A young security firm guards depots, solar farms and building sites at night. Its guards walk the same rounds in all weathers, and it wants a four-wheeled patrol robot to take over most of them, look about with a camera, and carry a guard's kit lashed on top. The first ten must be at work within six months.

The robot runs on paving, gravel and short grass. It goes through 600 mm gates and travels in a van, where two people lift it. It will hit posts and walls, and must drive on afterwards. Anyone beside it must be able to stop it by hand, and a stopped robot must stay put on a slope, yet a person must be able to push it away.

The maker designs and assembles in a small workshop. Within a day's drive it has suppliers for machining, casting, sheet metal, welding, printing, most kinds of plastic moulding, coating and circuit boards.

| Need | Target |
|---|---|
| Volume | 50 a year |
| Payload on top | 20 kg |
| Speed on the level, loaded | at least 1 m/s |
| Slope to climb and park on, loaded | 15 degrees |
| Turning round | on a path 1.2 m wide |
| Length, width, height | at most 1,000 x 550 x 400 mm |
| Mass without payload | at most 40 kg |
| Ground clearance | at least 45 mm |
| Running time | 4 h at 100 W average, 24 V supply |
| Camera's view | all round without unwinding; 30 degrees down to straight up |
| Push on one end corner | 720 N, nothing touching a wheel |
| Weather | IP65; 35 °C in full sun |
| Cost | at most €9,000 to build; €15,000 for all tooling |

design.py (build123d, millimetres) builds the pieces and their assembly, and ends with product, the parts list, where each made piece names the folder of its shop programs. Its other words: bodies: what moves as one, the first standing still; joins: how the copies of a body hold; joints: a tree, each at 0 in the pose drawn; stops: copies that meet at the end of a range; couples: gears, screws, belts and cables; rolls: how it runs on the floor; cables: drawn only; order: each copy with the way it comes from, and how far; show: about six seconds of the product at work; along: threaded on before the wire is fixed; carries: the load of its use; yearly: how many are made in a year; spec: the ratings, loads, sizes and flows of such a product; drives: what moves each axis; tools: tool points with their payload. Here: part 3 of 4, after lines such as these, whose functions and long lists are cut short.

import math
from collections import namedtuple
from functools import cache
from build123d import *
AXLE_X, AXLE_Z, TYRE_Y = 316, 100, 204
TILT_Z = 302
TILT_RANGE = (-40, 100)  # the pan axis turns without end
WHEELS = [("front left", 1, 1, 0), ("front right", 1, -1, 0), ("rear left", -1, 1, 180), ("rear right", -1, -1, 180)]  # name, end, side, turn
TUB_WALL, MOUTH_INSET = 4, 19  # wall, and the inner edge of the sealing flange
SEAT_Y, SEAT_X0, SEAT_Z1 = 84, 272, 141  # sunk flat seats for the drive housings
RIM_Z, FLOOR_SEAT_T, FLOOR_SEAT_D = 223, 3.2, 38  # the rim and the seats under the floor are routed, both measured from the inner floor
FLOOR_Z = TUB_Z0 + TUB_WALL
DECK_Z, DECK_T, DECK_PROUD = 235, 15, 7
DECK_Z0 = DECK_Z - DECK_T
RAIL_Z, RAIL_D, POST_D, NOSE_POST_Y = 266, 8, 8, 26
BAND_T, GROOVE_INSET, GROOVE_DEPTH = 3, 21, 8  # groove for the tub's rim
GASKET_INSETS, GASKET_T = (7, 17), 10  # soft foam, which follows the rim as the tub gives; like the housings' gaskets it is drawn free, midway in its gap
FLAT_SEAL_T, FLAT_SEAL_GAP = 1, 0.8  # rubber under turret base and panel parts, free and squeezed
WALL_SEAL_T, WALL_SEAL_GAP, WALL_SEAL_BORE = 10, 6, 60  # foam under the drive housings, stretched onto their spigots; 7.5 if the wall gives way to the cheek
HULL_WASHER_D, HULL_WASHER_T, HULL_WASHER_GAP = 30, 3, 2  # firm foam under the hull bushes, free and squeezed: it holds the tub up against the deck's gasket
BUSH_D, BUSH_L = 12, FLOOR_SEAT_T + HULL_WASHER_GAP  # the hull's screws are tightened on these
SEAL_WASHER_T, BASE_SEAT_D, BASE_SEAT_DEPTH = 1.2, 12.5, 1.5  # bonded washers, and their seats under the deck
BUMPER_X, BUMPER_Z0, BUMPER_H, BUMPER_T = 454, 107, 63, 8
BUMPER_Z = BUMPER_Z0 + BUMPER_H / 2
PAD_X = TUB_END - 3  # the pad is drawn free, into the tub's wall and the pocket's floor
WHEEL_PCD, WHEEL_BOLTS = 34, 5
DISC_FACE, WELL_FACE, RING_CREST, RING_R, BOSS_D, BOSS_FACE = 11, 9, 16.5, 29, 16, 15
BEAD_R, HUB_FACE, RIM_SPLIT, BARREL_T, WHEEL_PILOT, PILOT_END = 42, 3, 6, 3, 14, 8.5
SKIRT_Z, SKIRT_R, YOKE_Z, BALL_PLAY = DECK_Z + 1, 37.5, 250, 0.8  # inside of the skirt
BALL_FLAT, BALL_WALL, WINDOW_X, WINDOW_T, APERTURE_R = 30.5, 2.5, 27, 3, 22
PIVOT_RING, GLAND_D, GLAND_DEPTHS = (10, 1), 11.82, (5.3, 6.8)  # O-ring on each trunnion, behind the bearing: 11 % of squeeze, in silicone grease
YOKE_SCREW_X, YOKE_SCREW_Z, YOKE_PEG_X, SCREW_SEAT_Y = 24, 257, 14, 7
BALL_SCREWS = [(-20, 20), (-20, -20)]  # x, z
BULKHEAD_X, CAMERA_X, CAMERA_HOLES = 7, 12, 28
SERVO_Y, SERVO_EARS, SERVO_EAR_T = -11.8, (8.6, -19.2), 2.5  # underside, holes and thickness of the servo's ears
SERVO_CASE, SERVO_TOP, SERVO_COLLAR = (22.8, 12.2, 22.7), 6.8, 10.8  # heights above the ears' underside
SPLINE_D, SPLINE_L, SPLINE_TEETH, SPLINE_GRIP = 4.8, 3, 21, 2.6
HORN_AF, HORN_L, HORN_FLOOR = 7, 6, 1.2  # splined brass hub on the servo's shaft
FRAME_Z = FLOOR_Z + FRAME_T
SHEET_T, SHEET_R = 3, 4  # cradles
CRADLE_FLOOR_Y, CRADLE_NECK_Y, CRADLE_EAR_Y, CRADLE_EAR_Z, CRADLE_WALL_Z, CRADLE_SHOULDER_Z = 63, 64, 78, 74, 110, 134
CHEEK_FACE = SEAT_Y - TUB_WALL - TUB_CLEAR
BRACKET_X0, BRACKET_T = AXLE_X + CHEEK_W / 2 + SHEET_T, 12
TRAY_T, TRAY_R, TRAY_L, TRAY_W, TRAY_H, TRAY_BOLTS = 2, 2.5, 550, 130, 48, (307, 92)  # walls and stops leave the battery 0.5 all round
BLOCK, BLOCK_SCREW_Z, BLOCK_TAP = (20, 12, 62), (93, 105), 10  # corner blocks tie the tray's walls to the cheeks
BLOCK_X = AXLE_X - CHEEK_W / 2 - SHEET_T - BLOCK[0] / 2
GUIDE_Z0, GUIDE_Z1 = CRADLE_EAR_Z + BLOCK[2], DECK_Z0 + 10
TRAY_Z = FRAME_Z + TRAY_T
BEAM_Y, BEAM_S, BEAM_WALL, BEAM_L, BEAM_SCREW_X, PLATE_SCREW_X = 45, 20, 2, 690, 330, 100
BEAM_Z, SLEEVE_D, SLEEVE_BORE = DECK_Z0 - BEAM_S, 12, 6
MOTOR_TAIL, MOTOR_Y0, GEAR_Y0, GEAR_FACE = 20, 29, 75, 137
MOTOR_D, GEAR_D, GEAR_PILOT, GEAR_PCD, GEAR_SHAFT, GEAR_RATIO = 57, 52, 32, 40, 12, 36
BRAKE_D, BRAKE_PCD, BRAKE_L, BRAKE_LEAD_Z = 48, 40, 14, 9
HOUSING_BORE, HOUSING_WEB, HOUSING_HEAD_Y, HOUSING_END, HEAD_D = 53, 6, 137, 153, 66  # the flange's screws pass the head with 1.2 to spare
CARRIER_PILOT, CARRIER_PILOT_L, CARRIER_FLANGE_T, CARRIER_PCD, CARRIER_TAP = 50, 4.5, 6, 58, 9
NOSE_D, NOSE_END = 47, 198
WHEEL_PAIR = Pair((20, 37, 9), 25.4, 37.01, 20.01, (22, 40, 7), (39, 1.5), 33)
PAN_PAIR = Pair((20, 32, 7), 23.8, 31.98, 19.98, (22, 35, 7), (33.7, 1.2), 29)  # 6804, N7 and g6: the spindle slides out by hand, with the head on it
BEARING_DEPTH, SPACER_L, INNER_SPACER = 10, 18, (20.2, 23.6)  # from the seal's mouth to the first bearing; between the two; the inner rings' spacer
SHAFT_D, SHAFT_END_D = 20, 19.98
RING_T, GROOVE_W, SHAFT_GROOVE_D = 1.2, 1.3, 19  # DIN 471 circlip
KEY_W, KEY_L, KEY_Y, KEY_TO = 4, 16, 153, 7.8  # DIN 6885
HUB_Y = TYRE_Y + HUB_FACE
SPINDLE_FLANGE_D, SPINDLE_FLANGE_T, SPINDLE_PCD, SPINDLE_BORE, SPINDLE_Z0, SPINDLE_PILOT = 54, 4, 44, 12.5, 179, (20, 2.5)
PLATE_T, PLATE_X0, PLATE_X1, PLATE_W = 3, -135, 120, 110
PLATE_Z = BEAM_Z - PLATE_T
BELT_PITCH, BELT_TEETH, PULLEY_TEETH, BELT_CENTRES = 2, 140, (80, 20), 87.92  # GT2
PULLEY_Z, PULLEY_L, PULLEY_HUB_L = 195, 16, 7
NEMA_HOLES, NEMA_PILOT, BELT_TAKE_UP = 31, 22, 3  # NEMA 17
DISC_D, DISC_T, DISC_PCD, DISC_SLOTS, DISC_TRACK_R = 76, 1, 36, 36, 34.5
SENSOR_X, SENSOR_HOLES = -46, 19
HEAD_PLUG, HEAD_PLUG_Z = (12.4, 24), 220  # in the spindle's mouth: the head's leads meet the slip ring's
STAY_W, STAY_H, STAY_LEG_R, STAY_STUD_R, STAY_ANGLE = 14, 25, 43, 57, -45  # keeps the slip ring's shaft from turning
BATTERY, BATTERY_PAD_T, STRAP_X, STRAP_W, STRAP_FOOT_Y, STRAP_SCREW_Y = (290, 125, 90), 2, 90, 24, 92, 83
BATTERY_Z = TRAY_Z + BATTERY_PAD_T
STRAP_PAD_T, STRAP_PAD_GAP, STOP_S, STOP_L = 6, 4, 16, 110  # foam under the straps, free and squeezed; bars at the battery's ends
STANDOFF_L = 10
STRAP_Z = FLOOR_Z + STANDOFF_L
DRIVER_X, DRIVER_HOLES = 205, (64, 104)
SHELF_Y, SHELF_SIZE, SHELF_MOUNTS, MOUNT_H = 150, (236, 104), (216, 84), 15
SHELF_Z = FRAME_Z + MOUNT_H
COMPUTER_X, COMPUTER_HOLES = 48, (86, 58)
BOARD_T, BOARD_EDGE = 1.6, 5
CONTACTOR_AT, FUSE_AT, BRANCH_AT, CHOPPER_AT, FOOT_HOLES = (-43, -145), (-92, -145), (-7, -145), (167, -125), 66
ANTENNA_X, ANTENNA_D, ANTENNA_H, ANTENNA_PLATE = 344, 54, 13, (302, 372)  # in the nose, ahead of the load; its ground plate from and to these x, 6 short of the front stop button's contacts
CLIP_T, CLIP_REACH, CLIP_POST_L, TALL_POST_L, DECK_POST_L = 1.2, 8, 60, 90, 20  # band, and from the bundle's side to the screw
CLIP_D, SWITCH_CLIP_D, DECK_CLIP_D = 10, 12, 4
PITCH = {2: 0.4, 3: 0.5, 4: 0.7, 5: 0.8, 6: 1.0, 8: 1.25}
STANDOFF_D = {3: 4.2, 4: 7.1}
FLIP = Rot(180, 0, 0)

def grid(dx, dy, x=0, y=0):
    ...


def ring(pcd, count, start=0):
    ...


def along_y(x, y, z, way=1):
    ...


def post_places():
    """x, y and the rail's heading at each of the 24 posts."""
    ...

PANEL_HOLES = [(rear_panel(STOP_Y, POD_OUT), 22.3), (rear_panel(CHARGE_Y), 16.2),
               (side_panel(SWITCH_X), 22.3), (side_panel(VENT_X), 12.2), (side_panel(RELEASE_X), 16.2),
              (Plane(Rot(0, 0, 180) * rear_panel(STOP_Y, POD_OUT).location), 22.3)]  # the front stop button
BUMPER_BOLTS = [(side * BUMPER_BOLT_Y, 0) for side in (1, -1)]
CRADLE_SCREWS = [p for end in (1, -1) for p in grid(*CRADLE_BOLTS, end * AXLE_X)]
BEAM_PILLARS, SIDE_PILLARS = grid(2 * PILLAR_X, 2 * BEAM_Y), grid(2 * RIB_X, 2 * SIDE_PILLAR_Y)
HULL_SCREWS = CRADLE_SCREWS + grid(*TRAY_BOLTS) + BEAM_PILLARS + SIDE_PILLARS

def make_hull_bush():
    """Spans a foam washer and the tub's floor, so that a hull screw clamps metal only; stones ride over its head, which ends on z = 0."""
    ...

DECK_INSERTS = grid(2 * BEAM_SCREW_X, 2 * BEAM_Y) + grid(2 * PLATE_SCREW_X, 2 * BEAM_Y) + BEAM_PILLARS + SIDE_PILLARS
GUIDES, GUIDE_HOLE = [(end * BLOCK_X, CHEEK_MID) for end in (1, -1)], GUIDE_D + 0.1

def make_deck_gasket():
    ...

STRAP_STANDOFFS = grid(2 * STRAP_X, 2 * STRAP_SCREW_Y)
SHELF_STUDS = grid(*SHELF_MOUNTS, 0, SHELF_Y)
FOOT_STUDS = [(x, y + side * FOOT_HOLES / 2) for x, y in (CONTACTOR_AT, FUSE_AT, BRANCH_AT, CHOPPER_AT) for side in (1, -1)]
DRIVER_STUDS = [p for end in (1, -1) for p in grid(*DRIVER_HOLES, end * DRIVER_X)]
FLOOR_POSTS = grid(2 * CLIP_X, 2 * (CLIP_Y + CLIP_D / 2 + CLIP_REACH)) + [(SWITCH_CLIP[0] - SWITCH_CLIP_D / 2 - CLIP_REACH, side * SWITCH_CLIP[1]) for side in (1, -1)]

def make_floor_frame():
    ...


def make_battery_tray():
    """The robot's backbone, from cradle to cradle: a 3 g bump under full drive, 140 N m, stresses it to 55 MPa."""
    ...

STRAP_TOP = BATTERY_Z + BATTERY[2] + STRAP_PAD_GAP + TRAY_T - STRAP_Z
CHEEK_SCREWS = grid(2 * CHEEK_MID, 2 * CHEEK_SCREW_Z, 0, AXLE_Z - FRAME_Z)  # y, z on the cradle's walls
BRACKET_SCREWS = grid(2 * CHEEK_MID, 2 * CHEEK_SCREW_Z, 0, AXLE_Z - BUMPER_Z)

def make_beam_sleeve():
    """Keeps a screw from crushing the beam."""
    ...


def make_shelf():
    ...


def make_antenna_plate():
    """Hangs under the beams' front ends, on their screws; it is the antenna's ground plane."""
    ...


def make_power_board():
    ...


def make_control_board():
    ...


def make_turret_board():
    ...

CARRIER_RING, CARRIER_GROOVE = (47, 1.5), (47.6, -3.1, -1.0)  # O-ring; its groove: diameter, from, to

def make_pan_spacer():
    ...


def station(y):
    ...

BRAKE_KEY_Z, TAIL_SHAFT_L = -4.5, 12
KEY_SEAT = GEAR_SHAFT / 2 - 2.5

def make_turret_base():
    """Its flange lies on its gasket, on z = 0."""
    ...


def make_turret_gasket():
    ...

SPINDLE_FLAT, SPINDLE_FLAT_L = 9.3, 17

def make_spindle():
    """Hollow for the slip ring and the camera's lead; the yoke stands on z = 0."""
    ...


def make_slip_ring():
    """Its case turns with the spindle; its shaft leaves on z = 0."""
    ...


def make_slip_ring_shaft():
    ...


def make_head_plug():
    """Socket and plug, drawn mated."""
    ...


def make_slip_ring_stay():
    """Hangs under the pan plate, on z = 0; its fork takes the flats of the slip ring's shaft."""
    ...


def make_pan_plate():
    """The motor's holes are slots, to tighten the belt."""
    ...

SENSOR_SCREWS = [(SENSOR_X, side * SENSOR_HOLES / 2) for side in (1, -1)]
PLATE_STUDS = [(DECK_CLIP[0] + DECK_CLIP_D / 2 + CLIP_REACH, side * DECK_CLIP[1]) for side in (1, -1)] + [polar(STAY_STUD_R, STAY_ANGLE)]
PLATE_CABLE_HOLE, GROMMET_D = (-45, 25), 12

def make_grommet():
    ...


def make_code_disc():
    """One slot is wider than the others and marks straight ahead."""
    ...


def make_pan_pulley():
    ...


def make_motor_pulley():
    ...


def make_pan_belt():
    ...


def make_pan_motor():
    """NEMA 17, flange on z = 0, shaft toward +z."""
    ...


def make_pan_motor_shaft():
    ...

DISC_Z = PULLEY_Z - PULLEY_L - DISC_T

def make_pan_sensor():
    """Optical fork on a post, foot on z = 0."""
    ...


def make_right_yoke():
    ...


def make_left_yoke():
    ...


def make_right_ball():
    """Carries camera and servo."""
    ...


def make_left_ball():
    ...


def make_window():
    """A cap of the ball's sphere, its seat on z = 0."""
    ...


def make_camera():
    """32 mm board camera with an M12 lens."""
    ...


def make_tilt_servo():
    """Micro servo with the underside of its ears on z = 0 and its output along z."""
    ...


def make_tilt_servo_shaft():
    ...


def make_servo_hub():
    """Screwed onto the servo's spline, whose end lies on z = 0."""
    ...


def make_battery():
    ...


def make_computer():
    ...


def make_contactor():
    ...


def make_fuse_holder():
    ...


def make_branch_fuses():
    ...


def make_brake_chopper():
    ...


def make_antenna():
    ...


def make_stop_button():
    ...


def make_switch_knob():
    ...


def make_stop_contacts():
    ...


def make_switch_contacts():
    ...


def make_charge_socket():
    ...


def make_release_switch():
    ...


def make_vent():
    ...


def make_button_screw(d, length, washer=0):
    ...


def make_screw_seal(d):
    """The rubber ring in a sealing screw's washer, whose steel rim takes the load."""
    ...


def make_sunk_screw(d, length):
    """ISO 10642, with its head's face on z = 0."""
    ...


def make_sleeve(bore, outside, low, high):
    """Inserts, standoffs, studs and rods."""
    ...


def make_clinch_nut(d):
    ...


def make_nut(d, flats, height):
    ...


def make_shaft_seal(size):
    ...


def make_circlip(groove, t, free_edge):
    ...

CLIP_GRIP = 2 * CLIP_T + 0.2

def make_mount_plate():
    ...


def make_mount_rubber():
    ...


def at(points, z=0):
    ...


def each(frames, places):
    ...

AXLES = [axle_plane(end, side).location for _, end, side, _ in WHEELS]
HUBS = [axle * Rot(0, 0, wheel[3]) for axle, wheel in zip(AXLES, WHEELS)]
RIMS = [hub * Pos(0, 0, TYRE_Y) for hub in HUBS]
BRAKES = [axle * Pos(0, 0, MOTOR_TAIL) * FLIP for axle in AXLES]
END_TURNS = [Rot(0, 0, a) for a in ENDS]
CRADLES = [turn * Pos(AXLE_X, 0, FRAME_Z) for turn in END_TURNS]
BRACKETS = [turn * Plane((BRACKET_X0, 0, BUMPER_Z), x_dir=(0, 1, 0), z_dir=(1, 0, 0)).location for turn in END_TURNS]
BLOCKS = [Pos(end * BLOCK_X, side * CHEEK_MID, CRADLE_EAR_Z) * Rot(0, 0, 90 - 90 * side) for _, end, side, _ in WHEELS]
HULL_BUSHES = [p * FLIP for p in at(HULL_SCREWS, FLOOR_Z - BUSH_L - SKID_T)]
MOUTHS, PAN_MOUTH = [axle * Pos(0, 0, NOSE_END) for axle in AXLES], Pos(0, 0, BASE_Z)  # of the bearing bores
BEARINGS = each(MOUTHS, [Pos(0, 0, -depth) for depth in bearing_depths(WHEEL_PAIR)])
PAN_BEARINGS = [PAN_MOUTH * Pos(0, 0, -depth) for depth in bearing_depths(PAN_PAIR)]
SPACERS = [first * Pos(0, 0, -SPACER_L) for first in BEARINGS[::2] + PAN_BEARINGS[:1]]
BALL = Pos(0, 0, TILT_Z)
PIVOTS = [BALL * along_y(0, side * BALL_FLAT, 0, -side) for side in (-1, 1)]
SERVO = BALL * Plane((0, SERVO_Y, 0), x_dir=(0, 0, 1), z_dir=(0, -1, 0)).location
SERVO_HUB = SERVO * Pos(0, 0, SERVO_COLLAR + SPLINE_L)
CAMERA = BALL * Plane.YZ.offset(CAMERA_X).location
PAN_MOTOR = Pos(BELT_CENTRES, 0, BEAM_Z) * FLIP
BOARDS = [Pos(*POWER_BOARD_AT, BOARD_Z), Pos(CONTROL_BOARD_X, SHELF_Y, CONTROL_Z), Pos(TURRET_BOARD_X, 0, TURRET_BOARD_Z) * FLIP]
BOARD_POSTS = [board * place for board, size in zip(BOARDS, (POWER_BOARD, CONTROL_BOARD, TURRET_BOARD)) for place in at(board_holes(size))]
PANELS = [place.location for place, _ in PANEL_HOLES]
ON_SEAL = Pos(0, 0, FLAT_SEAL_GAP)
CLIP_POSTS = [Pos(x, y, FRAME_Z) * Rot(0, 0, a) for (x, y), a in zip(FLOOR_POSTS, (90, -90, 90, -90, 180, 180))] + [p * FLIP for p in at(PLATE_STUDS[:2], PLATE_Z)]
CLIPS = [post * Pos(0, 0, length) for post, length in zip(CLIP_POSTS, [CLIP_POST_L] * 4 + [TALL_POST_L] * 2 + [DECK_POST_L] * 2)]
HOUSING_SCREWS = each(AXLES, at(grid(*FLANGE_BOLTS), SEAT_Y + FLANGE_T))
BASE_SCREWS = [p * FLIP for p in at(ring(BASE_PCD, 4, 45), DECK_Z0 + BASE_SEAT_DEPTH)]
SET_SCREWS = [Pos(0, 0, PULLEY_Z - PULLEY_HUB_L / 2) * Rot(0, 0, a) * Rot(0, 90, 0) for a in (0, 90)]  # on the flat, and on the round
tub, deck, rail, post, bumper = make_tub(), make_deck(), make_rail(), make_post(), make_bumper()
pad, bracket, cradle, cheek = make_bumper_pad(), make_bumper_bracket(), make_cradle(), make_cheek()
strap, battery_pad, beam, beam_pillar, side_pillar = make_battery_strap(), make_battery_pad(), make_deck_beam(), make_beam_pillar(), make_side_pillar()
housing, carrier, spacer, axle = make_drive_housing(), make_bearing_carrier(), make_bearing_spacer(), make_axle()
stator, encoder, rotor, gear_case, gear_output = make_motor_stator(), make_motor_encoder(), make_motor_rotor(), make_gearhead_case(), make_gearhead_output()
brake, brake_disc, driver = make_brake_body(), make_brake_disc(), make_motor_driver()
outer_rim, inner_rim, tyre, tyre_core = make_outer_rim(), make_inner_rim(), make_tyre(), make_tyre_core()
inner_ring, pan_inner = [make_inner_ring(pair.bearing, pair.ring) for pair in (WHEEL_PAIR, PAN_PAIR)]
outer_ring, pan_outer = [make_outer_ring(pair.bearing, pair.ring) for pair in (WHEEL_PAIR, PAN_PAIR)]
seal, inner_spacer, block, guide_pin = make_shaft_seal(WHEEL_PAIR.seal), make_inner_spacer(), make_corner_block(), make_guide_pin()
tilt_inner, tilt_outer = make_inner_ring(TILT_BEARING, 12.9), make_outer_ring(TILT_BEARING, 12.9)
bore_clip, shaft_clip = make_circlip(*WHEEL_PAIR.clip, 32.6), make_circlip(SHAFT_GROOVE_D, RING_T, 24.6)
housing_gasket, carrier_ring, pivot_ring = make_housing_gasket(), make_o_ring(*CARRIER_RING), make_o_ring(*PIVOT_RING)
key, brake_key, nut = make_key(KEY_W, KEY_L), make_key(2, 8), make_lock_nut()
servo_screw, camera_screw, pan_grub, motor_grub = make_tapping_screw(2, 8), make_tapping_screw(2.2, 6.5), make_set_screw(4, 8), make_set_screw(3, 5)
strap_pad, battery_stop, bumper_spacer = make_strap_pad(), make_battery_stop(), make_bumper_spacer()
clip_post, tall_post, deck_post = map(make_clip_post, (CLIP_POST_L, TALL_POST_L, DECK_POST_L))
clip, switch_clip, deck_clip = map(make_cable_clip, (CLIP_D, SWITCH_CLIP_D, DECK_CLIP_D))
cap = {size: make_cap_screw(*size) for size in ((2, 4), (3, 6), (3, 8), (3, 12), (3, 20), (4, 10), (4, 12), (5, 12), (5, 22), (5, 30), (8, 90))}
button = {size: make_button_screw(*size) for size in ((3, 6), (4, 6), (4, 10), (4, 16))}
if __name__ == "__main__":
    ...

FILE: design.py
    base_screw, housing_screw = make_button_screw(4, 20, SEAL_WASHER_T), make_button_screw(5, 30, SEAL_WASHER_T)
    base_seal, housing_seal = make_screw_seal(4), make_screw_seal(5)
    hull_screw, block_screw = make_sunk_screw(6, 22), make_sunk_screw(5, 16)
    hull_bush, hull_washer = make_hull_bush(), make_sleeve(BUSH_D, HULL_WASHER_D, 0, HULL_WASHER_T)
    sleeve, clinch_5, clinch_6 = make_beam_sleeve(), make_clinch_nut(5), make_clinch_nut(6)
    insert = {d: make_sleeve(d, d + 1, -length, 0) for d, length in ((3, 6), (5, 10))}
    standoff = {d: make_sleeve(d, outside, 0, STANDOFF_L) for d, outside in STANDOFF_D.items()}
    short_stud, stud, long_rod, short_rod = make_sleeve(0, 4, 0, 8), make_sleeve(0, 4, 0, 12), make_sleeve(0, 5, -40, 0), make_sleeve(0, 5, -20, 0)
    mount_plate, mount_rubber = make_mount_plate(), make_mount_rubber()
    stop_button, stop_contacts = make_stop_button(), make_stop_contacts()
    switch_washer, socket_washer, socket_nut = make_sleeve(22, 30, 0, FLAT_SEAL_T), make_sleeve(16, 28, 0, FLAT_SEAL_T), make_nut(16, 19, 4)
    assembly = Compound(children=[
        Location() * tub,  # Tub-1
        Pos(0, 0, DECK_Z0) * deck,  # Deck-1
        Pos(0, 0, (RIM_Z + DECK_Z0 + GROOVE_DEPTH - GASKET_T) / 2) * make_deck_gasket(),  # Deck gasket-1
        *[turn * Pos(0, 0, RAIL_Z) * rail for turn in END_TURNS],  # Rail
        *[Pos(x, y, DECK_Z) * Rot(0, 0, a) * post for x, y, a in post_places()],  # Post
        *[Pos(x, y, DECK_Z0 + GROOVE_DEPTH) * FLIP * button[4, 16] for x, y, _ in post_places()],  # Post screw
        *[p * FLIP * insert[5] for p in at(DECK_INSERTS, DECK_Z0)],  # Deck insert
        *[Pos(0, side * BEAM_Y, BEAM_Z + BEAM_S / 2) * beam for side in (1, -1)],  # Deck beam
        *[p * sleeve for p in at(DECK_INSERTS[:12], BEAM_Z)],  # Beam sleeve
        *[p * FLIP * cap[5, 30] for p in at(DECK_INSERTS[:2], PLATE_Z) + at(DECK_INSERTS[2:4], BEAM_Z) + at(DECK_INSERTS[4:8], PLATE_Z)],  # Beam screw
        *[p * long_rod for p in at(BEAM_PILLARS, DECK_Z0 + 8)],  # Long stud
        *[p * short_rod for p in at(SIDE_PILLARS, DECK_Z0 + 8) + at(GUIDES, GUIDE_Z0 + 12)],  # Short stud
        *[p * beam_pillar for p in at(BEAM_PILLARS, TRAY_Z)],  # Beam pillar
        *[p * side_pillar for p in at(SIDE_PILLARS, FRAME_Z)],  # Side pillar
        *[p * guide_pin for p in at(GUIDES, GUIDE_Z0)],  # Guide pin
        *[p * hull_bush for p in HULL_BUSHES],  # Hull bush
        *[p * hull_washer for p in at(HULL_SCREWS, FLOOR_Z - BUSH_L)],  # Hull washer
        *[p * hull_screw for p in HULL_BUSHES],  # Hull screw
        *[turn * Pos(BUMPER_X, 0, BUMPER_Z) * bumper for turn in END_TURNS],  # Bumper
        *[b * Pos(0, 0, PAD_X - BRACKET_X0) * pad for b in BRACKETS],  # Bumper pad
        *[b * bracket for b in BRACKETS],  # Bumper bracket
        *[p * bumper_spacer for p in each(BRACKETS, at(BUMPER_BOLTS, BRACKET_T))],  # Bumper spacer
        *[p * FLIP * cap[8, 90] for p in each(BRACKETS, at(BUMPER_BOLTS))],  # Bumper screw
        *[p * cap[5, 22] for p in each(BRACKETS, at(BRACKET_SCREWS, BRACKET_T))],  # Bracket screw
        Pos(0, 0, FLOOR_Z) * make_floor_frame(),  # Floor frame-1
        *[c * cradle for c in CRADLES],  # Cradle
        *[a * Pos(0, 0, CHEEK_FACE) * cheek for a in AXLES],  # Cheek
        *[c * Pos(BLOCK_X - BLOCK[0] / 2 - AXLE_X, y, z) * Rot(0, -90, 0) * cap[5, 30] for c in CRADLES for y, z in CHEEK_SCREWS],  # Cheek screw
        *[b * block for b in BLOCKS],  # Corner block
        *[b * along_y(0, BLOCK[1] / 2, z - CRADLE_EAR_Z) * block_screw for b in BLOCKS for z in BLOCK_SCREW_Z],  # Block screw
        *[b * along_y(0, -BLOCK[1] / 2 - TRAY_T, z - CRADLE_EAR_Z, -1) * clinch_5 for b in BLOCKS for z in BLOCK_SCREW_Z],  # Tray nut
        *[p * clinch_6 for p in at(CRADLE_SCREWS, FRAME_Z + SHEET_T)],  # Floor nut
        Pos(0, 0, FRAME_Z) * make_battery_tray(),  # Battery tray-1
        Pos(0, 0, BATTERY_Z) * make_battery(),  # Battery-1
        *[Pos(end * TRAY_BOLTS[0] / 2, 0, TRAY_Z) * battery_stop for end in (1, -1)],  # Battery stop
        *[Pos(x, 0, TRAY_Z) * battery_pad for x in (STRAP_X, -STRAP_X)],  # Battery pad
        *[Pos(x, 0, STRAP_Z + STRAP_TOP - TRAY_T - STRAP_PAD_T) * strap_pad for x in (STRAP_X, -STRAP_X)],  # Strap pad
        *[Pos(x, 0, STRAP_Z) * strap for x in (STRAP_X, -STRAP_X)],  # Battery strap
        *[p * standoff[4] for p in at(STRAP_STANDOFFS, FLOOR_Z)],  # Strap standoff
        *[p * cap[4, 10] for p in at(STRAP_STANDOFFS, STRAP_Z + TRAY_T)],  # Strap screw
        *[Pos(end * DRIVER_X, 0, TRAY_Z) * driver for end in (1, -1)],  # Motor driver
        Pos(*CONTACTOR_AT, FRAME_Z) * make_contactor(),  # Contactor-1
        Pos(*FUSE_AT, FRAME_Z) * make_fuse_holder(),  # Main fuse-1
        Pos(*BRANCH_AT, FRAME_Z) * make_branch_fuses(),  # Branch fuses-1
        Pos(*CHOPPER_AT, FRAME_Z) * make_brake_chopper(),  # Brake chopper-1
        *[p * stud for p in at(DRIVER_STUDS, FRAME_Z) + at(FOOT_STUDS, FLOOR_Z)],  # Floor stud
        *[p * nut for p in at(DRIVER_STUDS, TRAY_Z + 3) + at(FOOT_STUDS, FRAME_Z + 3) + [Pos(*PLATE_STUDS[2], PLATE_Z - TRAY_T) * FLIP]],  # Stud nut
        *[p * stud for p in at(FLOOR_POSTS, FLOOR_Z) + [q * FLIP for q in at(PLATE_STUDS, BEAM_Z)]],  # Harness stud
        *[p * clip_post for p in CLIP_POSTS[:4]],  # Clip post
        *[p * tall_post for p in CLIP_POSTS[4:6]],  # Tall clip post
        *[p * deck_post for p in CLIP_POSTS[6:]],  # Short clip post
        *[p * clip for p in CLIPS[:4]],  # Cable clip
        *[p * switch_clip for p in CLIPS[4:6]],  # Large cable clip
        *[p * deck_clip for p in CLIPS[6:]],  # Small cable clip
        *[p * Pos(0, 0, CLIP_GRIP) * button[4, 10] for p in CLIPS],  # Clip screw
        *[p * short_stud for p in at(SHELF_STUDS, FLOOR_Z)],  # Mount stud
        *[p * mount_rubber for p in at(SHELF_STUDS, FRAME_Z)],  # Mount rubber
        *[p * mount_plate for p in at(SHELF_STUDS, FRAME_Z) + [q * FLIP for q in at(SHELF_STUDS, SHELF_Z)]],  # Mount plate
        Pos(0, SHELF_Y, SHELF_Z) * make_shelf(),  # Electronics shelf-1
        *[p * button[4, 6] for p in at(SHELF_STUDS, SHELF_Z + TRAY_T)],  # Shelf screw

        Pos(COMPUTER_X, SHELF_Y, SHELF_Z + TRAY_T) * make_computer(),  # Computer-1
        *[p * FLIP * button[3, 6] for p in at(grid(*COMPUTER_HOLES, COMPUTER_X, SHELF_Y), SHELF_Z)],  # Computer screw
        BOARDS[0] * make_power_board(),  # Power board-1
        BOARDS[1] * make_control_board(),  # Control board-1
        BOARDS[2] * make_turret_board(),  # Turret board-1
        *[p * Pos(0, 0, -STANDOFF_L) * standoff[3] for p in BOARD_POSTS],  # Board standoff
        *[p * Pos(0, 0, BOARD_T) * button[3, 6] for p in BOARD_POSTS],  # Board screw
        Pos(sum(ANTENNA_PLATE) / 2, 0, PLATE_Z) * make_antenna_plate(),  # Antenna plate-1
        Pos(ANTENNA_X, 0, BEAM_Z) * make_antenna(),  # Antenna-1
        *[PANELS[k] * switch_washer for k in (0, 2, 5)],  # Switch washer
        *[PANELS[k] * socket_washer for k in (1, 4)],  # Socket washer
        PANELS[3] * make_sleeve(12, 24, 0, FLAT_SEAL_T),  # Vent washer-1
        *[PANELS[k] * ON_SEAL * stop_button for k in (0, 5)],  # Stop button
        *[PANELS[k] * Pos(0, 0, -TUB_WALL) * stop_contacts for k in (0, 5)],  # Stop contacts
        PANELS[1] * ON_SEAL * make_charge_socket(),  # Charge socket-1
        PANELS[4] * ON_SEAL * make_release_switch(),  # Release switch-1
        *[PANELS[k] * Pos(0, 0, -TUB_WALL) * FLIP * socket_nut for k in (1, 4)],  # Socket nut
        PANELS[2] * ON_SEAL * make_switch_knob(),  # Main switch knob-1
        PANELS[2] * Pos(0, 0, -TUB_WALL) * make_switch_contacts(),  # Main switch-1
        PANELS[3] * ON_SEAL * make_vent(),  # Vent-1
        PANELS[3] * Pos(0, 0, -TUB_WALL) * FLIP * make_nut(12, 16, 4),  # Vent nut-1
        *[a * Pos(0, 0, MOTOR_TAIL) * stator for a in AXLES],  # Motor stator
        *[a * Pos(0, 0, MOTOR_TAIL) * encoder for a in AXLES],  # Motor encoder
        *[a * Pos(0, 0, MOTOR_TAIL) * rotor for a in AXLES],  # Motor rotor
        *[a * Pos(0, 0, MOTOR_TAIL) * gear_case for a in AXLES],  # Gearhead case
        *[h * Pos(0, 0, MOTOR_TAIL) * gear_output for h in HUBS],  # Gearhead output
        *[b * brake for b in BRAKES],  # Brake
        *[b * brake_disc for b in BRAKES],  # Brake disc
        *[a * Plane((0, 1.8, MOTOR_TAIL + BRAKE_KEY_Z), x_dir=(0, 0, 1), z_dir=(0, 1, 0)).location * brake_key for a in AXLES],  # Brake key
        *[p * cap[3, 20] for p in each(BRAKES, at(ring(BRAKE_PCD, 3, 90), BRAKE_L))],  # Brake screw
        *[a * Pos(0, 0, SEAT_Y) * housing for a in AXLES],  # Drive housing
        *[a * Pos(0, 0, SEAT_Y + (WALL_SEAL_GAP - WALL_SEAL_T) / 2) * housing_gasket for a in AXLES],  # Housing gasket
        *[p * housing_screw for p in HOUSING_SCREWS],  # Housing screw
        *[p * housing_seal for p in HOUSING_SCREWS],  # Housing screw seal
        *[p * cap[5, 12] for p in each(AXLES, at(ring(GEAR_PCD, 4), GEAR_FACE + HOUSING_WEB))],  # Gearhead screw
        *[a * Pos(0, 0, HOUSING_END) * carrier for a in AXLES],  # Bearing carrier
        *[a * Pos(0, 0, HOUSING_END + sum(CARRIER_GROOVE[1:]) / 2) * carrier_ring for a in AXLES],  # Carrier O-ring
        *[p * cap[4, 12] for p in each(AXLES, at(ring(CARRIER_PCD, 4), HOUSING_END + CARRIER_FLANGE_T))],  # Carrier screw
        *[p * inner_ring for p in BEARINGS],  # Bearing inner ring
        *[p * outer_ring for p in BEARINGS],  # Bearing outer ring
        *[p * spacer for p in SPACERS[:4]],  # Bearing spacer
        *[p * inner_spacer for p in SPACERS],  # Inner spacer
        *[m * Pos(0, 0, -BEARING_DEPTH) * bore_clip for m in MOUTHS],  # Bore circlip
        *[p * Pos(0, 0, -RING_T) * shaft_clip for p in BEARINGS[1::2] + PAN_BEARINGS[1:]],  # Shaft circlip
        *[m * Pos(0, 0, -WHEEL_PAIR.seal[2]) * seal for m in MOUTHS],  # Shaft seal
        *[h * Pos(0, 0, HUB_Y) * axle for h in HUBS],  # Axle
        *[h * Plane((KEY_SEAT, 0, KEY_Y), x_dir=(0, 0, 1), z_dir=(1, 0, 0)).location * key for h in HUBS],  # Axle key
        *[r * outer_rim for r in RIMS],  # Outer rim
        *[r * inner_rim for r in RIMS],  # Inner rim
        *[r * tyre for r in RIMS],  # Tyre
        *[r * tyre_core for r in RIMS],  # Tyre core
        *[p * FLIP * cap[3, 8] for p in each(RIMS, at(ring(2 * RING_R, WHEEL_BOLTS, 180), HUB_FACE))],  # Rim screw
        *[p * button[4, 16] for p in each(RIMS, at(ring(WHEEL_PCD, WHEEL_BOLTS), DISC_FACE))],  # Wheel screw
        *[r * Pos(0, 0, DISC_FACE) * cap[4, 10] for r in RIMS],  # Axle end screw
        Pos(0, 0, DECK_Z) * make_turret_gasket(),  # Turret gasket-1
        Pos(0, 0, DECK_Z) * ON_SEAL * make_turret_base(),  # Turret base-1
        *[p * base_screw for p in BASE_SCREWS],  # Base screw
        *[p * base_seal for p in BASE_SCREWS],  # Base screw seal
        *[p * pan_inner for p in PAN_BEARINGS],  # Pan inner ring
        *[p * pan_outer for p in PAN_BEARINGS],  # Pan outer ring
        SPACERS[4] * make_pan_spacer(),  # Pan spacer-1
        PAN_MOUTH * Pos(0, 0, -BEARING_DEPTH) * make_circlip(*PAN_PAIR.clip, 28),  # Pan circlip-1
        PAN_MOUTH * Pos(0, 0, -PAN_PAIR.seal[2]) * make_shaft_seal(PAN_PAIR.seal),  # Pan seal-1
        Pos(0, 0, YOKE_Z) * make_spindle(),  # Spindle-1
        Pos(0, 0, HEAD_PLUG_Z) * make_head_plug(),  # Head plug-1
        Pos(0, 0, SPINDLE_Z0) * make_slip_ring(),  # Slip ring-1
        Pos(0, 0, SPINDLE_Z0) * Rot(0, 0, STAY_ANGLE) * make_slip_ring_shaft(),  # Slip ring shaft-1
        Pos(0, 0, PLATE_Z) * Rot(0, 0, STAY_ANGLE) * make_slip_ring_stay(),  # Slip ring stay-1
        Pos(0, 0, PLATE_Z) * make_pan_plate(),  # Pan plate-1
        Pos(*PLATE_CABLE_HOLE, PLATE_Z) * make_grommet(),  # Grommet-1
        PAN_MOTOR * make_pan_motor(),  # Pan motor-1
        PAN_MOTOR * make_pan_motor_shaft(),  # Pan motor shaft-1
        *[p * cap[3, 6] for p in each([PAN_MOTOR], at(grid(NEMA_HOLES, NEMA_HOLES), PLATE_T))],  # Pan motor screw
        Pos(0, 0, PULLEY_Z) * FLIP * make_pan_pulley(),  # Pan pulley-1
        Pos(BELT_CENTRES, 0, PULLEY_Z) * FLIP * make_motor_pulley(),  # Motor pulley-1
        *[p * Pos(0, 0, r + 8) * pan_grub for p, r in zip(SET_SCREWS, (SPINDLE_FLAT, SHAFT_END_D / 2))],  # Pan set screw
        *[Pos(BELT_CENTRES, 0, 0) * p * Pos(0, 0, r + 5) * motor_grub for p, r in zip(SET_SCREWS, (2, 2.5))],  # Motor set screw
        Pos(0, 0, PULLEY_Z - (PULLEY_L + PULLEY_HUB_L) / 2) * make_pan_belt(),  # Pan belt-1
        Pos(0, 0, DISC_Z) * make_code_disc(),  # Code disc-1
        *[p * FLIP * button[3, 6] for p in at(ring(DISC_PCD, 3), DISC_Z)],  # Disc screw
        Pos(SENSOR_X, 0, PLATE_Z) * FLIP * make_pan_sensor(),  # Pan sensor-1
        *[p * FLIP * cap[3, 6] for p in at(SENSOR_SCREWS, PLATE_Z - 3)],  # Sensor screw
        BALL * make_right_yoke(),  # Right yoke-1
        BALL * make_left_yoke(),  # Left yoke-1
        BALL * make_right_ball(),  # Right ball half-1
        BALL * make_left_ball(),  # Left ball half-1
        BALL * Plane.YZ.offset(WINDOW_X).location * make_window(),  # Window-1
        *[p * FLIP * insert[3] for p in at(ring(SPINDLE_PCD, 4, 45), YOKE_Z)],  # Foot insert
        *[p * FLIP * cap[3, 8] for p in at(ring(SPINDLE_PCD, 4, 45), YOKE_Z - SPINDLE_FLANGE_T)],  # Foot screw
        *[along_y(s * YOKE_SCREW_X, 0, YOKE_SCREW_Z) * insert[3] for s in (1, -1)],  # Yoke insert
        *[along_y(s * YOKE_SCREW_X, SCREW_SEAT_Y, YOKE_SCREW_Z) * cap[3, 12] for s in (1, -1)],  # Yoke screw
        *[BALL * along_y(x, 0, z) * insert[3] for x, z in BALL_SCREWS],  # Ball insert
        *[BALL * along_y(x, SCREW_SEAT_Y, z) * cap[3, 12] for x, z in BALL_SCREWS],  # Ball screw
        *[p * tilt_inner for p in PIVOTS],  # Tilt inner ring
        *[p * tilt_outer for p in PIVOTS],  # Tilt outer ring
        *[p * Pos(0, 0, sum(GLAND_DEPTHS) / 2) * pivot_ring for p in PIVOTS],  # Pivot O-ring
        SERVO * make_tilt_servo(),  # Tilt servo-1
        SERVO * make_tilt_servo_shaft(),  # Tilt servo shaft-1
        SERVO_HUB * make_servo_hub(),  # Servo hub-1
        SERVO_HUB * Pos(0, 0, HORN_FLOOR) * cap[2, 4],  # Servo hub screw-1
        *[BALL * along_y(0, SERVO_Y, z) * servo_screw for z in SERVO_EARS],  # Servo screw
        CAMERA * make_camera(),  # Camera-1
        *[p * camera_screw for p in each([CAMERA], at(grid(CAMERA_HOLES, CAMERA_HOLES), BOARD_T))],  # Camera screw
    ])


# ---------------------------------------------------------------- product
def names(piece, count, group=0):
    """The copies of a piece in the given group of count."""
    return [f"{piece}-{group * count + k + 1}" for k in range(count)]


def put(copies, way=None, travel=40):
    copies = [copies] if isinstance(copies, str) else copies
    return {"put": copies, "from": list(way), "travel": travel} if way else {"put": copies}


def group(name, *steps):
    return {"group": name, "steps": list(steps)}


def thread(d, start, end, male=False, pitch=None):
    return {"male": male, "d": d, "pitch": pitch or PITCH[d], "from": list(start), "to": list(end)}


def tapped_holes(d, points, z0, z1):
    return [thread(d, (x, y, z0), (x, y, z1)) for x, y in points]


def made(material, finish, **more):
    return {"material": material, "finish": finish, **more}


def unit(name, material, finish, grams, **more):
    return {"bought": name, "material": material, "finish": finish, "grams": grams, **more}


X, Y, Z = Vector(1, 0, 0), Vector(0, 1, 0), Vector(0, 0, 1)
BLACK, GLOSS, SHEET, BAR = "#161616 plastic", "#101010 paint", "aluminium 5052-H32", "aluminium 6061-T6"
MADE = {
    "Tub": made("HDPE", BLACK), "Deck": made("ASA", BLACK), "Deck gasket": made("foam", "black foam"),
    "Rail": made("structural steel S355", "#0c0c0c paint"), "Post": made("mild steel S235", "#0c0c0c paint"),
    "Bumper": made(BAR, "#1e1e1e paint"), "Bumper pad": made("foam", "black foam"), "Bumper bracket": made(BAR, "aluminium"), "Bumper spacer": made(BAR, "aluminium"),
    "Corner block": made(BAR, "aluminium"), "Guide pin": made(BAR, "aluminium"), "Antenna plate": made(SHEET, "aluminium"),
    "Floor frame": made(SHEET, "aluminium"), "Cradle": made(SHEET, "aluminium"), "Cheek": made(BAR, "aluminium"),
    "Battery tray": made(SHEET, "aluminium"), "Battery strap": made(SHEET, "aluminium"), "Battery pad": made("rubber EPDM", "black rubber"),
    "Strap pad": made("foam", "black foam"), "Battery stop": made(BAR, "aluminium"), "Hull bush": made(BAR, "aluminium"),
    "Electronics shelf": made(SHEET, "aluminium"), "Deck beam": made("aluminium 6063-T6", "aluminium"),
    "Beam sleeve": made(BAR, "aluminium"), "Housing gasket": made("foam", "black foam"), "Turret gasket": made("rubber EPDM", "black rubber"),
    "Beam pillar": made(BAR, "aluminium"), "Side pillar": made(BAR, "aluminium"),
    "Drive housing": made(BAR, GLOSS), "Bearing carrier": made(BAR, GLOSS), "Bearing spacer": made(BAR, "aluminium"),
    "Inner spacer": made(BAR, "aluminium"), "Pan spacer": made(BAR, "aluminium"),
    "Axle": made("stainless steel 303", "stainless steel"), "Outer rim": made(BAR, GLOSS), "Inner rim": made(BAR, GLOSS),
    "Turret base": made(BAR, "aluminium"), "Spindle": made("stainless steel 303", "stainless steel"),
    "Pan plate": made(SHEET, "aluminium"), "Slip ring stay": made(SHEET, "aluminium"), "Code disc": made("stainless steel 304", "stainless steel"),
    "Right yoke": made("PA12", "#141414 paint"), "Left yoke": made("PA12", "#141414 paint"),
    "Right ball half": made("PA12", "#141414 paint"), "Left ball half": made("PA12", "#141414 paint"),
    "Window": made("acrylic", "#26262a plastic"),  # smoke-tinted, polished and see-through
    "Power board": made("FR4", "green plastic"), "Control board": made("FR4", "green plastic"), "Turret board": made("FR4", "green plastic"),
}
# Every screw and stud in a metal thread goes in with removable thread-locker, which is no piece
STANDARD = {
    "ISO4762 M3x6": ("Pan motor screw", "Sensor screw"), "ISO4762 M3x8": ("Rim screw", "Foot screw"), "ISO4762 M3x12": ("Yoke screw", "Ball screw"),
    "ISO4762 M3x20": ("Brake screw",), "ISO4762 M4x10": ("Strap screw", "Axle end screw"), "ISO4762 M4x12": ("Carrier screw",),
    "ISO4762 M5x12": ("Gearhead screw",), "ISO4762 M5x22": ("Bracket screw",), "ISO4762 M5x30": ("Beam screw", "Cheek screw"), "ISO4762 M8x90": ("Bumper screw",),
    "ISO4762 M2x4": ("Servo hub screw",), "ISO10642 M5x16": ("Block screw",),
    "ISO7380 M3x6": ("Computer screw", "Board screw", "Disc screw"), "ISO7380 M4x6": ("Shelf screw",), "ISO7380 M4x10": ("Clip screw",),
    "ISO7380 M4x16": ("Post screw", "Wheel screw"), "TAPPING 2x8": ("Servo screw",), "TAPPING 2.2x6.5": ("Camera screw",),
    "ISO4026 M4x8": ("Pan set screw",), "ISO4026 M3x5": ("Motor set screw",), "ISO10511 M4": ("Stud nut",), "ROD M5x40": ("Long stud",), "ROD M5x20": ("Short stud",),
    "INSERT M3x6": ("Foot insert", "Yoke insert", "Ball insert"), "INSERT M5x10": ("Deck insert",),
    "CLINCH M5": ("Tray nut",), "CLINCH M6": ("Floor nut",), "STANDOFF M3x10": ("Board standoff",), "STANDOFF M4x10": ("Strap standoff",),
    "STUD M4x12": ("Floor stud", "Harness stud"), "STUD M4x8": ("Mount stud",),
    "BEARING 6804": ("Pan inner ring", "Pan outer ring"), "BEARING 6800": ("Tilt inner ring", "Tilt outer ring"),
    "ORING 47x1.5": ("Carrier O-ring",), "ORING 10x1": ("Pivot O-ring",),
}
GEARMOTOR = "brushless motor 57 mm 24 V 135 W 4000 rpm with planetary gearbox 52 mm 36:1, Hall sensors and encoder"
BRAKE = "flat spring-applied brake 0.6 N m, bore 6, 48 x 14, lifted at 24 V and held off at 7 V, 1.4 W"
WHEEL_BEARING = "sealed ball bearing 6904-2RS, 20 x 37 x 9"
STEPPER = "pancake stepper NEMA 17 with socket, 1 A, 0.14 N m, D shaft 5"
TILT_SERVO = "hobby servo micro 13 g, metal gears, 0.18 N m"
CAPSULE = "capsule slip ring 12.4 x 20, 12 ways of 2 A, for USB 2.0"
TYRE = "foam-filled mud-terrain tyre 200 x 72, firm core, 40 over the beads, for a split rim of 84 x 37"
STOP = "emergency stop button 22 mm, 40 mm head, twist release, IP65, with 2 NC contacts 24 V 6 A"
ISOLATOR = "battery isolator switch 48 V 50 A for a 22 mm panel hole, IP65"
MOUNT = "rubber vibration mount 15 x 15, M4 tapped 6 deep at both ends"
GEAR_TOP = station(GEAR_FACE)
BOUGHT = {
    "Motor stator": unit(GEARMOTOR, "steel and copper", "black steel", 350), "Motor rotor": unit(GEARMOTOR, "steel", "steel", 150),
    "Motor encoder": unit(GEARMOTOR, "steel", "zinc steel", 70, threads=tapped_holes(3, ring(BRAKE_PCD, 3, -90), 0, 7)),
    "Gearhead case": unit(GEARMOTOR, "steel", "steel", 370, threads=tapped_holes(5, ring(GEAR_PCD, 4), GEAR_TOP, GEAR_TOP - 9)),
    "Gearhead output": unit(GEARMOTOR, "steel", "steel", 250),
    "Brake": unit(BRAKE, "mild steel S235", "zinc steel", 107), "Brake disc": unit(BRAKE, "steel hub, disc with linings", "black linings", 13),
    "Brake key": unit("parallel key DIN6885 A 2 x 2 x 8, steel C45", "steel C45", "bright steel", 0.25),
    "Axle key": unit("parallel key DIN6885 A 4 x 4 x 16, steel C45", "steel C45", "bright steel", 1.9),
    "Bearing inner ring": unit(WHEEL_BEARING, "bearing steel 100Cr6", "bright steel", 11), "Bearing outer ring": unit(WHEEL_BEARING, "bearing steel 100Cr6", "bright steel", 25),
    "Bore circlip": unit("bore circlip DIN 472 37 x 1.5, groove 39 x 1.6", "spring steel", "blackened spring steel", 3.7, flexible=True),
    "Pan circlip": unit("bore circlip DIN 472 32 x 1.2, groove 33.7 x 1.3", "spring steel", "blackened spring steel", 2.3, flexible=True),
    "Shaft circlip": unit("shaft circlip DIN 471 20 x 1.2, groove 19 x 1.3", "spring steel", "blackened spring steel", 1.3, flexible=True),
    "Shaft seal": unit("rotary shaft seal 22 x 40 x 7, type A, nbr", "rubber", "black rubber", 12),
    "Pan seal": unit("rotary shaft seal 22 x 35 x 7, type A, nbr", "rubber", "black rubber", 9),
    "Tyre": unit(TYRE, "rubber NR", "#141414 rubber", 580), "Tyre core": unit(TYRE, "foam", "black foam", 130),
    **{name: unit(f"sealing button head screw M{d} x {length}, A2, with captive bonded washer", "stainless steel 304", "black steel", grams,
                  threads=[thread(d, (0, 0, 0), (0, 0, -length), True)]) for name, d, length, grams in (("Base screw", 4, 20, 2.9), ("Housing screw", 5, 30, 6.3))},
    "Hull screw": unit("countersunk sealing screw ISO 10642 M6 x 22, A2, with an O-ring under its head", "stainless steel 304", "black steel", 5.9,  # the ring isn't drawn
                       threads=[thread(6, (0, 0, -3.72), (0, 0, -22), True)]),
    "Hull washer": unit("closed-cell EPDM foam washer 12 x 30 x 3, firm, ASTM D1056 2A5", "foam", "black foam", 0.25),
    **{name: unit(f"hexagon standoff M4 x {length}, female-female, 7 across flats, brass", "brass", "brass", grams,
                  threads=tapped_holes(4, [(0, 0)], 0, 10) + tapped_holes(4, [(0, 0)], length, length - 10))
       for name, length, grams in (("Clip post", CLIP_POST_L, 20), ("Tall clip post", TALL_POST_L, 31), ("Short clip post", DECK_POST_L, 5.57))},
    **{name: unit(f"nylon P-clip {d} mm, 10 wide, M4, black", "PA6", "black plastic", grams, flexible=True)
       for name, d, grams in (("Cable clip", CLIP_D, 0.85), ("Large cable clip", SWITCH_CLIP_D, 0.95), ("Small cable clip", DECK_CLIP_D, 0.55))},
    "Slip ring": unit(CAPSULE, "ABS", "black plastic", 6), "Slip ring shaft": unit(CAPSULE, "ABS", "black plastic", 2),
    "Head plug": unit("miniature round in-line plug and socket, 8 ways of 2 A, 12.4 x 24", "PBT-GF30", "black plastic", 4),
    **{name: unit(f"flat EPDM panel washer {size} x 1", "rubber EPDM", "black rubber", grams)
       for name, size, grams in (("Switch washer", "22 x 30", 0.4), ("Socket washer", "16 x 28", 0.5), ("Vent washer", "12 x 24", 0.4))},
    "Grommet": unit("cable edge protector ring for a 12 mm hole in 3 mm sheet, bore 8", "rubber EPDM", "black rubber", 0.7),
    "Mount rubber": unit(MOUNT, "rubber NR", "black rubber", 2), "Mount plate": unit(MOUNT, "zinc steel", "zinc steel", 2.3, threads=tapped_holes(4, [(0, 0)], 0, 6)),
    "Pan motor": unit(STEPPER, "steel", "black steel", 145, threads=tapped_holes(3, grid(NEMA_HOLES, NEMA_HOLES), 0, -4.5)),
    "Pan motor shaft": unit(STEPPER, "steel", "steel", 5.5),
    "Pan pulley": unit("timing pulley GT2, 80 teeth, 6 mm belt, bore 20", "aluminium 6061", "aluminium", 50,  # bored and tapped by its supplier
                       threads=[thread(4, (10, 0, 3.5), (17, 0, 3.5)), thread(4, (0, -10, 3.5), (0, -17, 3.5)), *tapped_holes(3, ring(DISC_PCD, 3), PULLEY_L, PULLEY_L - 7)]),
    "Motor pulley": unit("timing pulley GT2, 20 teeth, 6 mm belt, bore 5", "aluminium 6061", "aluminium", 6,
                         threads=[thread(3, (2.5, 0, 3.5), (8, 0, 3.5)), thread(3, (0, -2.5, 3.5), (0, -8, 3.5))]),
    "Pan belt": unit("timing belt round-tooth 2 mm, 6 wide, endless, 280 long, 140 teeth", "rubber", "black rubber", 2.1, flexible=True),
    "Pan sensor": unit("slotted optical switch 5 V, 3 mm gap, on a post", "PC", "black plastic", 4),
    "Tilt servo": unit(TILT_SERVO, "PA6-GF30", "black plastic", 12.7),
    "Tilt servo shaft": unit(TILT_SERVO, "brass", "brass", 0.69, threads=tapped_holes(2, [(0, 0)], SERVO_COLLAR + SPLINE_L, SERVO_COLLAR - 1)),
    "Servo hub": unit("brass servo hub for a 4.8 mm spline of 21 teeth, hexagon 7 x 6", "brass", "brass", 1.5),
    "Camera": unit("USB board camera 32 x 32, 5 V 1 W, with M12 lens", "FR4 and glass", "black plastic", 18),
    "Battery": unit("LiFePO4 battery 25.6 V 20 Ah with 60 A protection board, thermistor and fused charging socket", "ABS", "dark blue plastic", 4800),
    "Motor driver": unit("dual brushless motor driver 24 V, 2 x 15 A, CAN, with enable, Hall and encoder inputs", "aluminium", "#202020 paint", 240),
    "Contactor": unit("DC contactor 50 A, coil 24 V with economiser, 1.7 W", "PBT-GF30 V0", "black plastic", 190),
    "Main fuse": unit("MIDI fuse 40 A 32 V in a covered holder", "PBT-GF30 V0", "red plastic", 45),
    "Branch fuses": unit("two blade fuses 32 V, 7.5 A and 2 A, in a covered holder", "PBT-GF30 V0", "black plastic", 35),
    "Brake chopper": unit("brake chopper for 24 V, set to 29.5 V, with its 5 ohm resistor in an aluminium case, 100 W", "aluminium", "aluminium", 150),
    "Computer": unit("vision computer 12 V 15 W with heat sink and fan, Wi-Fi, cellular radio and satellite receiver", "aluminium", "#202020 paint", 350,
                     threads=tapped_holes(3, grid(*COMPUTER_HOLES), 0, 6)),
    "Antenna": unit("adhesive antenna puck 54 mm for satellite positioning, Wi-Fi and cellular", "ASA", "black plastic", 45),
    "Stop button": unit(STOP, "PA6", "red plastic", 25, threads=[thread(22, (0, 0, 0), (0, 0, -16), True, 1.5)]),
    "Stop contacts": unit(STOP, "PA6", "black plastic", 35, threads=[thread(22, (0, 0, 0), (0, 0, -14), False, 1.5)]),
    "Main switch knob": unit(ISOLATOR, "PA6", "black plastic", 22, threads=[thread(22, (0, 0, 0), (0, 0, -16), True, 1.5)]),
    "Main switch": unit(ISOLATOR, "PA6", "black plastic", 70, threads=[thread(22, (0, 0, 0), (0, 0, -14), False, 1.5)]),
    "Charge socket": unit("sealed 16 mm panel socket with cap, 3 pins, 30 V 7 A", "zinc", "nickel", 18, threads=[thread(16, (0, 0, 0), (0, 0, -12), True, 1)]),
    "Release switch": unit("momentary push switch 16 mm, 1 NO contact, 24 V 5 A, IP65", "stainless steel 304", "stainless steel", 16, threads=[thread(16, (0, 0, 0), (0, 0, -12), True, 1)]),
    "Socket nut": unit("panel nut M16 x 1", "brass", "nickel", 4, threads=[thread(16, (0, 0, 0), (0, 0, 4), False, 1)]),
    "Vent": unit("membrane breather vent M12 x 1.5, IP67", "PA6", "black plastic", 3, threads=[thread(12, (0, 0, 0), (0, 0, -10), True, 1.5)]),
    "Vent nut": unit("lock nut M12 x 1.5, nylon", "PA6", "black plastic", 1, threads=[thread(12, (0, 0, 0), (0, 0, 4), False, 1.5)]),
}
pieces = {name: {"folder": name.lower().replace(" ", "_"), **entry} for name, entry in MADE.items()}
pieces |= {name: {"bought": size} for size, users in STANDARD.items() for name in users} | BOUGHT
pieces |= {f"{name} seal": unit(BOUGHT[name]["bought"], "rubber NBR", "black rubber", 0.03) for name in ("Base screw", "Housing screw")}
for name in ("Wheel screw", "Axle end screw", "Carrier screw", "Rim screw", "Yoke screw", "Ball screw"):
    pieces[name] |= {"material": "stainless steel 304", "finish": "black steel"}
for name in ("Tilt inner ring", "Tilt outer ring"):  # they lie outside the O-rings
    pieces[name] |= {"material": "stainless steel 420", "finish": "stainless steel"}


def pressed(copies, host):
    return [[copy, host, "press"] for copy in copies]


def hull_steps(k):
    return [put(names(piece, 4, k), -Z, 30) for piece in ("Hull washer", "Hull bush", "Hull screw")]


def bearing_set(k, out):
    """Bearings, spacers, circlip and seal go into one of the five bores: the wheels', then the pan's."""
    n = k + 1
    rings, seat, spacer, clip, seal = (("Bearing", f"Bearing carrier-{n}", f"Bearing spacer-{n}", f"Bore circlip-{n}", f"Shaft seal-{n}") if k < 4 else
                                       ("Pan", "Turret base-1", "Pan spacer-1", "Pan circlip-1", "Pan seal-1"))
    inner, outer = names(f"{rings} inner ring", 2, k % 4), names(f"{rings} outer ring", 2, k % 4)
    return [put(seat), put([inner[1], outer[1]], out, 60), put([spacer, f"Inner spacer-{n}"], out, 60), put([inner[0], outer[0]], out, 40), put(clip, out, 30), put(seal, out, 20)]


def drive_steps(k):
    """The axle is pressed in against a sleeve that stands on the inner bearing's inner ring."""
    name, _, side, turn = WHEELS[k]
    n, out = k + 1, Y * side
    return [group(f"{name} housing", put(f"Drive housing-{n}"), put(f"Housing gasket-{n}", -out, 20)),
            group(f"{name} hub", *bearing_set(k, out), put(f"Axle-{n}", out, 70), put(f"Shaft circlip-{n}", -out, 20), put(f"Carrier O-ring-{n}", -out, 15)),
            group(f"{name} drive", put([f"{part}-{n}" for part in ("Gearhead case", "Gearhead output", "Motor stator", "Motor rotor", "Motor encoder")]),
                  put(f"Axle key-{n}", X * (-side * math.cos(math.radians(turn))), 15),
                  put(f"Brake key-{n}", Z, 10), put([f"Brake-{n}", f"Brake disc-{n}"], -out, 30), put(names("Brake screw", 3, k), -out),
                  put(f"@{name} housing", out, 90), put(names("Gearhead screw", 4, k), out), put(f"@{name} hub", out), put(names("Carrier screw", 4, k), out)),
            put(f"@{name} drive", out, 130), put(names("Housing screw", 4, k) + names("Housing screw seal", 4, k), out, 140)]


def wheel_steps(k):
    name, _, side, _ = WHEELS[k]
    n, out = k + 1, Y * side
    return [group(f"{name} wheel", put([f"Tyre-{n}", f"Tyre core-{n}"]), put(f"Outer rim-{n}", out), put(f"Inner rim-{n}", -out, 50), put(names("Rim screw", WHEEL_BOLTS, k), -out)),
            put(f"@{name} wheel", out, 70), put(names("Wheel screw", WHEEL_BOLTS, k) + [f"Axle end screw-{n}"], out)]


def end_steps(e):
    """The cradle is lowered in the wide bay and slid into its end bay; the bumper is screwed on from inside."""
    n, out = e + 1, X * (1 - 2 * e)
    return [group(f"cradle {n}", put(f"Cradle-{n}"), put(names("Floor nut", 4, e), Z, 15), put(names("Cheek", 2, e), Z, 90),
                  put(f"Bumper bracket-{n}", out, 20), put(names("Bracket screw", 4, e), out, 30)),
            {"put": [f"@cradle {n}"], "path": [list(out * -100), list(Z * 25), list(out * -150), list(Z * 180)]}, *hull_steps(e),
            group(f"bumper {n}", put(f"Bumper-{n}"), put(f"Bumper pad-{n}", -out, 30)),
            put(names("Bumper spacer", 2, e), out, 70), put(f"@bumper {n}", out), put(names("Bumper screw", 2, e), -out, 120)]


def block_steps(k):
    out = Y * WHEELS[k][2]
    return [put(names("Tray nut", 2, k), -out, 15), put(f"Corner block-{k + 1}", out, 20), put(names("Block screw", 2, k), out, 25)]


FOOT_INSERTS = names("Foot insert", 4)  # the first two lie in the left half
FLOOR_FITTINGS = names("Strap standoff", 4) + names("Mount stud", 4) + names("Floor stud", 8, 1) + names("Board standoff", 4) + names("Harness stud", 6)
PLATE_FITTINGS = names("Board standoff", 4, 2) + names("Harness stud", 3, 2)
FLANK = PANEL_HOLES[2][0].z_dir
bodies = {"frame": ["Tub-1"]}
joints, couples, drives = [], [], []
joins = [
    ["Rail-1", "Rail-2", "weld"],  # TIG, dressed flush
    *[[f"Post-{k + 1}", "Rail-1" if x > 0 else "Rail-2", "weld"] for k, (x, _, _) in enumerate(post_places())],
    ["Deck gasket-1", "Deck-1", "glue"], ["Antenna-1", "Antenna plate-1", "glue"],  # both self-adhesive
    # All brass inserts are melted into their holes, not pressed cold
    *pressed(names("Deck insert", 16), "Deck-1"),
    *pressed(FLOOR_FITTINGS, "Floor frame-1"), *pressed(names("Floor stud", 8) + names("Tray nut", 8), "Battery tray-1"),
    *pressed(names("Board standoff", 4, 1), "Electronics shelf-1"), *pressed(PLATE_FITTINGS, "Pan plate-1"),
    *[join for k in (1, 2) for join in ([f"Battery pad-{k}", "Battery tray-1", "glue"], [f"Strap pad-{k}", f"Battery strap-{k}", "glue"])],  # self-adhesive
    *pressed(FOOT_INSERTS[:2], "Left yoke-1"), *pressed(FOOT_INSERTS[2:] + names("Yoke insert", 2), "Right yoke-1"), *pressed(names("Ball insert", 2), "Right ball half-1"),
    ["Tilt outer ring-1", "Right ball half-1", "press"], ["Tilt outer ring-2", "Left ball half-1", "press"],
    ["Tilt inner ring-1", "Right yoke-1", "press"], ["Tilt inner ring-2", "Left yoke-1", "press"],
    ["Servo hub-1", "Right yoke-1", "press"],  # by hand, against backlash; the hexagon carries the servo's stall torque at 5 MPa
    *pressed(names("Pan outer ring", 2) + ["Pan seal-1"], "Turret base-1"),
    # Screws hold these four joints; the silicone in them only seals, and is cut for service
    ["Right yoke-1", "Left yoke-1", "glue"], ["Right ball half-1", "Left ball half-1", "glue"], ["Spindle-1", "Right yoke-1", "glue"], ["Spindle-1", "Left yoke-1", "glue"],
    ["Window-1", "Right ball half-1", "glue"], ["Window-1", "Left ball half-1", "glue"], ["Slip ring-1", "Spindle-1", "glue"], ["Head plug-1", "Spindle-1", "glue"],  # bedded in silicone
]
for e in range(2):
    joins += pressed(names("Floor nut", 4, e), f"Cradle-{e + 1}")
for k, (name, end, side, _) in enumerate(WHEELS):
    n, centre = k + 1, [end * AXLE_X, side * TYRE_Y, AXLE_Z]
    bodies[f"{name} wheel"] = [f"{part}-{n}" for part in ("Axle", "Axle key", "Gearhead output", "Shaft circlip", "Inner spacer", "Outer rim", "Inner rim", "Tyre", "Tyre core", "Axle end screw")] \
        + names("Bearing inner ring", 2, k) + names("Rim screw", WHEEL_BOLTS, k) + names("Wheel screw", WHEEL_BOLTS, k)
    bodies[f"{name} rotor"] = [f"{part}-{n}" for part in ("Motor rotor", "Brake disc", "Brake key")]
    joins += pressed([f"Shaft seal-{n}"], f"Bearing carrier-{n}") + pressed(names("Bearing inner ring", 2, k), f"Axle-{n}")
    joints += [{"name": f"{name} {part}", "type": "hinge", "on": "frame", "moves": f"{name} {part}", "at": [centre[0], side * y, AXLE_Z], "axis": [0, 1, 0]}
               for part, y in (("wheel", NOSE_END - 26), ("rotor", (MOTOR_Y0 + GEAR_Y0) / 2))]
    # The gearhead's planets are drawn as one with its output shaft
    couples.append({"follows": f"{name} rotor", "drive": f"{name} wheel", "ratio": GEAR_RATIO, "between": [f"Motor rotor-{n}", f"Gearhead output-{n}"], "unit": True})
    # 0.32 N m x 36 x 0.8 = 9.2 N m rated at 7 A; 18 N m at 14 A; 111 rpm is 1.16 m/s. At 54 kg, a slope of 18 degrees asks 4.6, and a spin on the spot
    # 8.9 on dry paving (friction 0.8), 12.5 at 1.12. Each brake holds 21 N m at its wheel; all four park it on that slope down to a friction of 0.33
    drives.append({"joint": f"{name} wheel", "by": [f"Motor stator-{n}", f"Motor rotor-{n}"], "rated": 9, "peak": 18, "speed": 666, "brake": True})
    joins += pressed([f"Outer rim-{n}", f"Inner rim-{n}"], f"Tyre-{n}")  # stretched onto the barrel; the rim screws then clamp the beads between the lips
bodies["turret"] = ["Spindle-1", "Right yoke-1", "Left yoke-1", "Pan pulley-1", "Code disc-1", "Shaft circlip-5", "Tilt servo shaft-1", "Slip ring-1",
                    "Servo hub-1", "Servo hub screw-1", "Head plug-1", "Inner spacer-5", *names("Pan inner ring", 2), *names("Disc screw", 3), *FOOT_INSERTS, *names("Foot screw", 4), *names("Yoke insert", 2),
                    *names("Yoke screw", 2), *names("Tilt inner ring", 2), *names("Pan set screw", 2)]
bodies["ball"] = ["Right ball half-1", "Left ball half-1", "Window-1", "Tilt servo-1", "Camera-1", *names("Ball insert", 2), *names("Ball screw", 2),
                  *names("Tilt outer ring", 2), *names("Pivot O-ring", 2), *names("Servo screw", 2), *names("Camera screw", 4)]
bodies["pan rotor"] = ["Pan motor shaft-1", "Motor pulley-1", *names("Motor set screw", 2)]

joints += [{"name": "pan", "type": "hinge", "on": "frame", "moves": "turret", "at": [0, 0, DECK_Z0], "axis": [0, 0, 1]},
           {"name": "tilt", "type": "hinge", "on": "turret", "moves": "ball", "at": [0, 0, TILT_Z], "axis": [0, -1, 0], "range": list(TILT_RANGE)},
           {"name": "pan rotor", "type": "hinge", "on": "frame", "moves": "pan rotor", "at": [BELT_CENTRES, 0, BEAM_Z], "axis": [0, 0, 1]}]
couples.append({"follows": "pan rotor", "drive": "pan", "between": ["Motor pulley-1", "Pan pulley-1"], "belt": "Pan belt-1"})
# Pan: 0.14 N m x 4, against 0.12 of seal and bearings. Tilt: a third of the servo's stall torque, against 0.04: the greased O-rings
# (9.5 N each, friction 0.3) take 0.029, bearings, leads and unbalance the rest. The hub is put on with the middle of the servo's 180 degrees about 30 up,
# and the controller learns the zero at the two end stops
drives += [{"joint": "pan", "by": ["Pan motor-1", "Pan motor shaft-1"], "rated": 0.3, "peak": 0.5, "speed": 90, "brake": False},
           {"joint": "tilt", "by": ["Tilt servo-1", "Tilt servo shaft-1"], "rated": 0.06, "peak": 0.18, "speed": 60, "brake": False}]

order = [
    put("Tub-1"),
    group("floor", put("Floor frame-1"), put(FLOOR_FITTINGS, -Z, 20)),
    put("@floor", Z, 200), *end_steps(0), *end_steps(1),
    group("tray", put("Battery tray-1"), put(names("Floor stud", 8), -Z, 20), *[step for k in range(4) for step in block_steps(k)], put(names("Battery pad", 2), Z, 50),
          put(names("Motor driver", 2), Z, 50), put(names("Stud nut", 8), Z, 50)),
    put("@tray", Z, 200), put(names("Cheek screw", 4), -X), put(names("Cheek screw", 4, 1), X), put(names("Battery stop", 2), Z, 200), *hull_steps(2),
    put(names("Short stud", 2, 2), Z, 120), put(names("Guide pin", 2), Z, 120),
    *[step for k in range(4) for step in drive_steps(k)],
    put(["Switch washer-1", "Socket washer-1"], -X, 10), put(["Stop button-1", "Charge socket-1"], -X, 30),
    {"put": ["Stop contacts-1", "Socket nut-1"], "path": [list(X * 50), list(Z * 80)]},
    put("Switch washer-3", X, 10), put("Stop button-2", X, 30),
    {"put": ["Stop contacts-2"], "path": [list(X * -50), list(Z * 80)]},
    put(["Contactor-1", "Main fuse-1", "Branch fuses-1", "Brake chopper-1", "Power board-1"], Z, 200), put(names("Stud nut", 8, 1) + names("Board screw", 4), Z, 200),
    *[put([f"Mount rubber-{k}", f"Mount plate-{k}", f"Mount plate-{k + 4}"], Z, 200) for k in range(1, 5)],
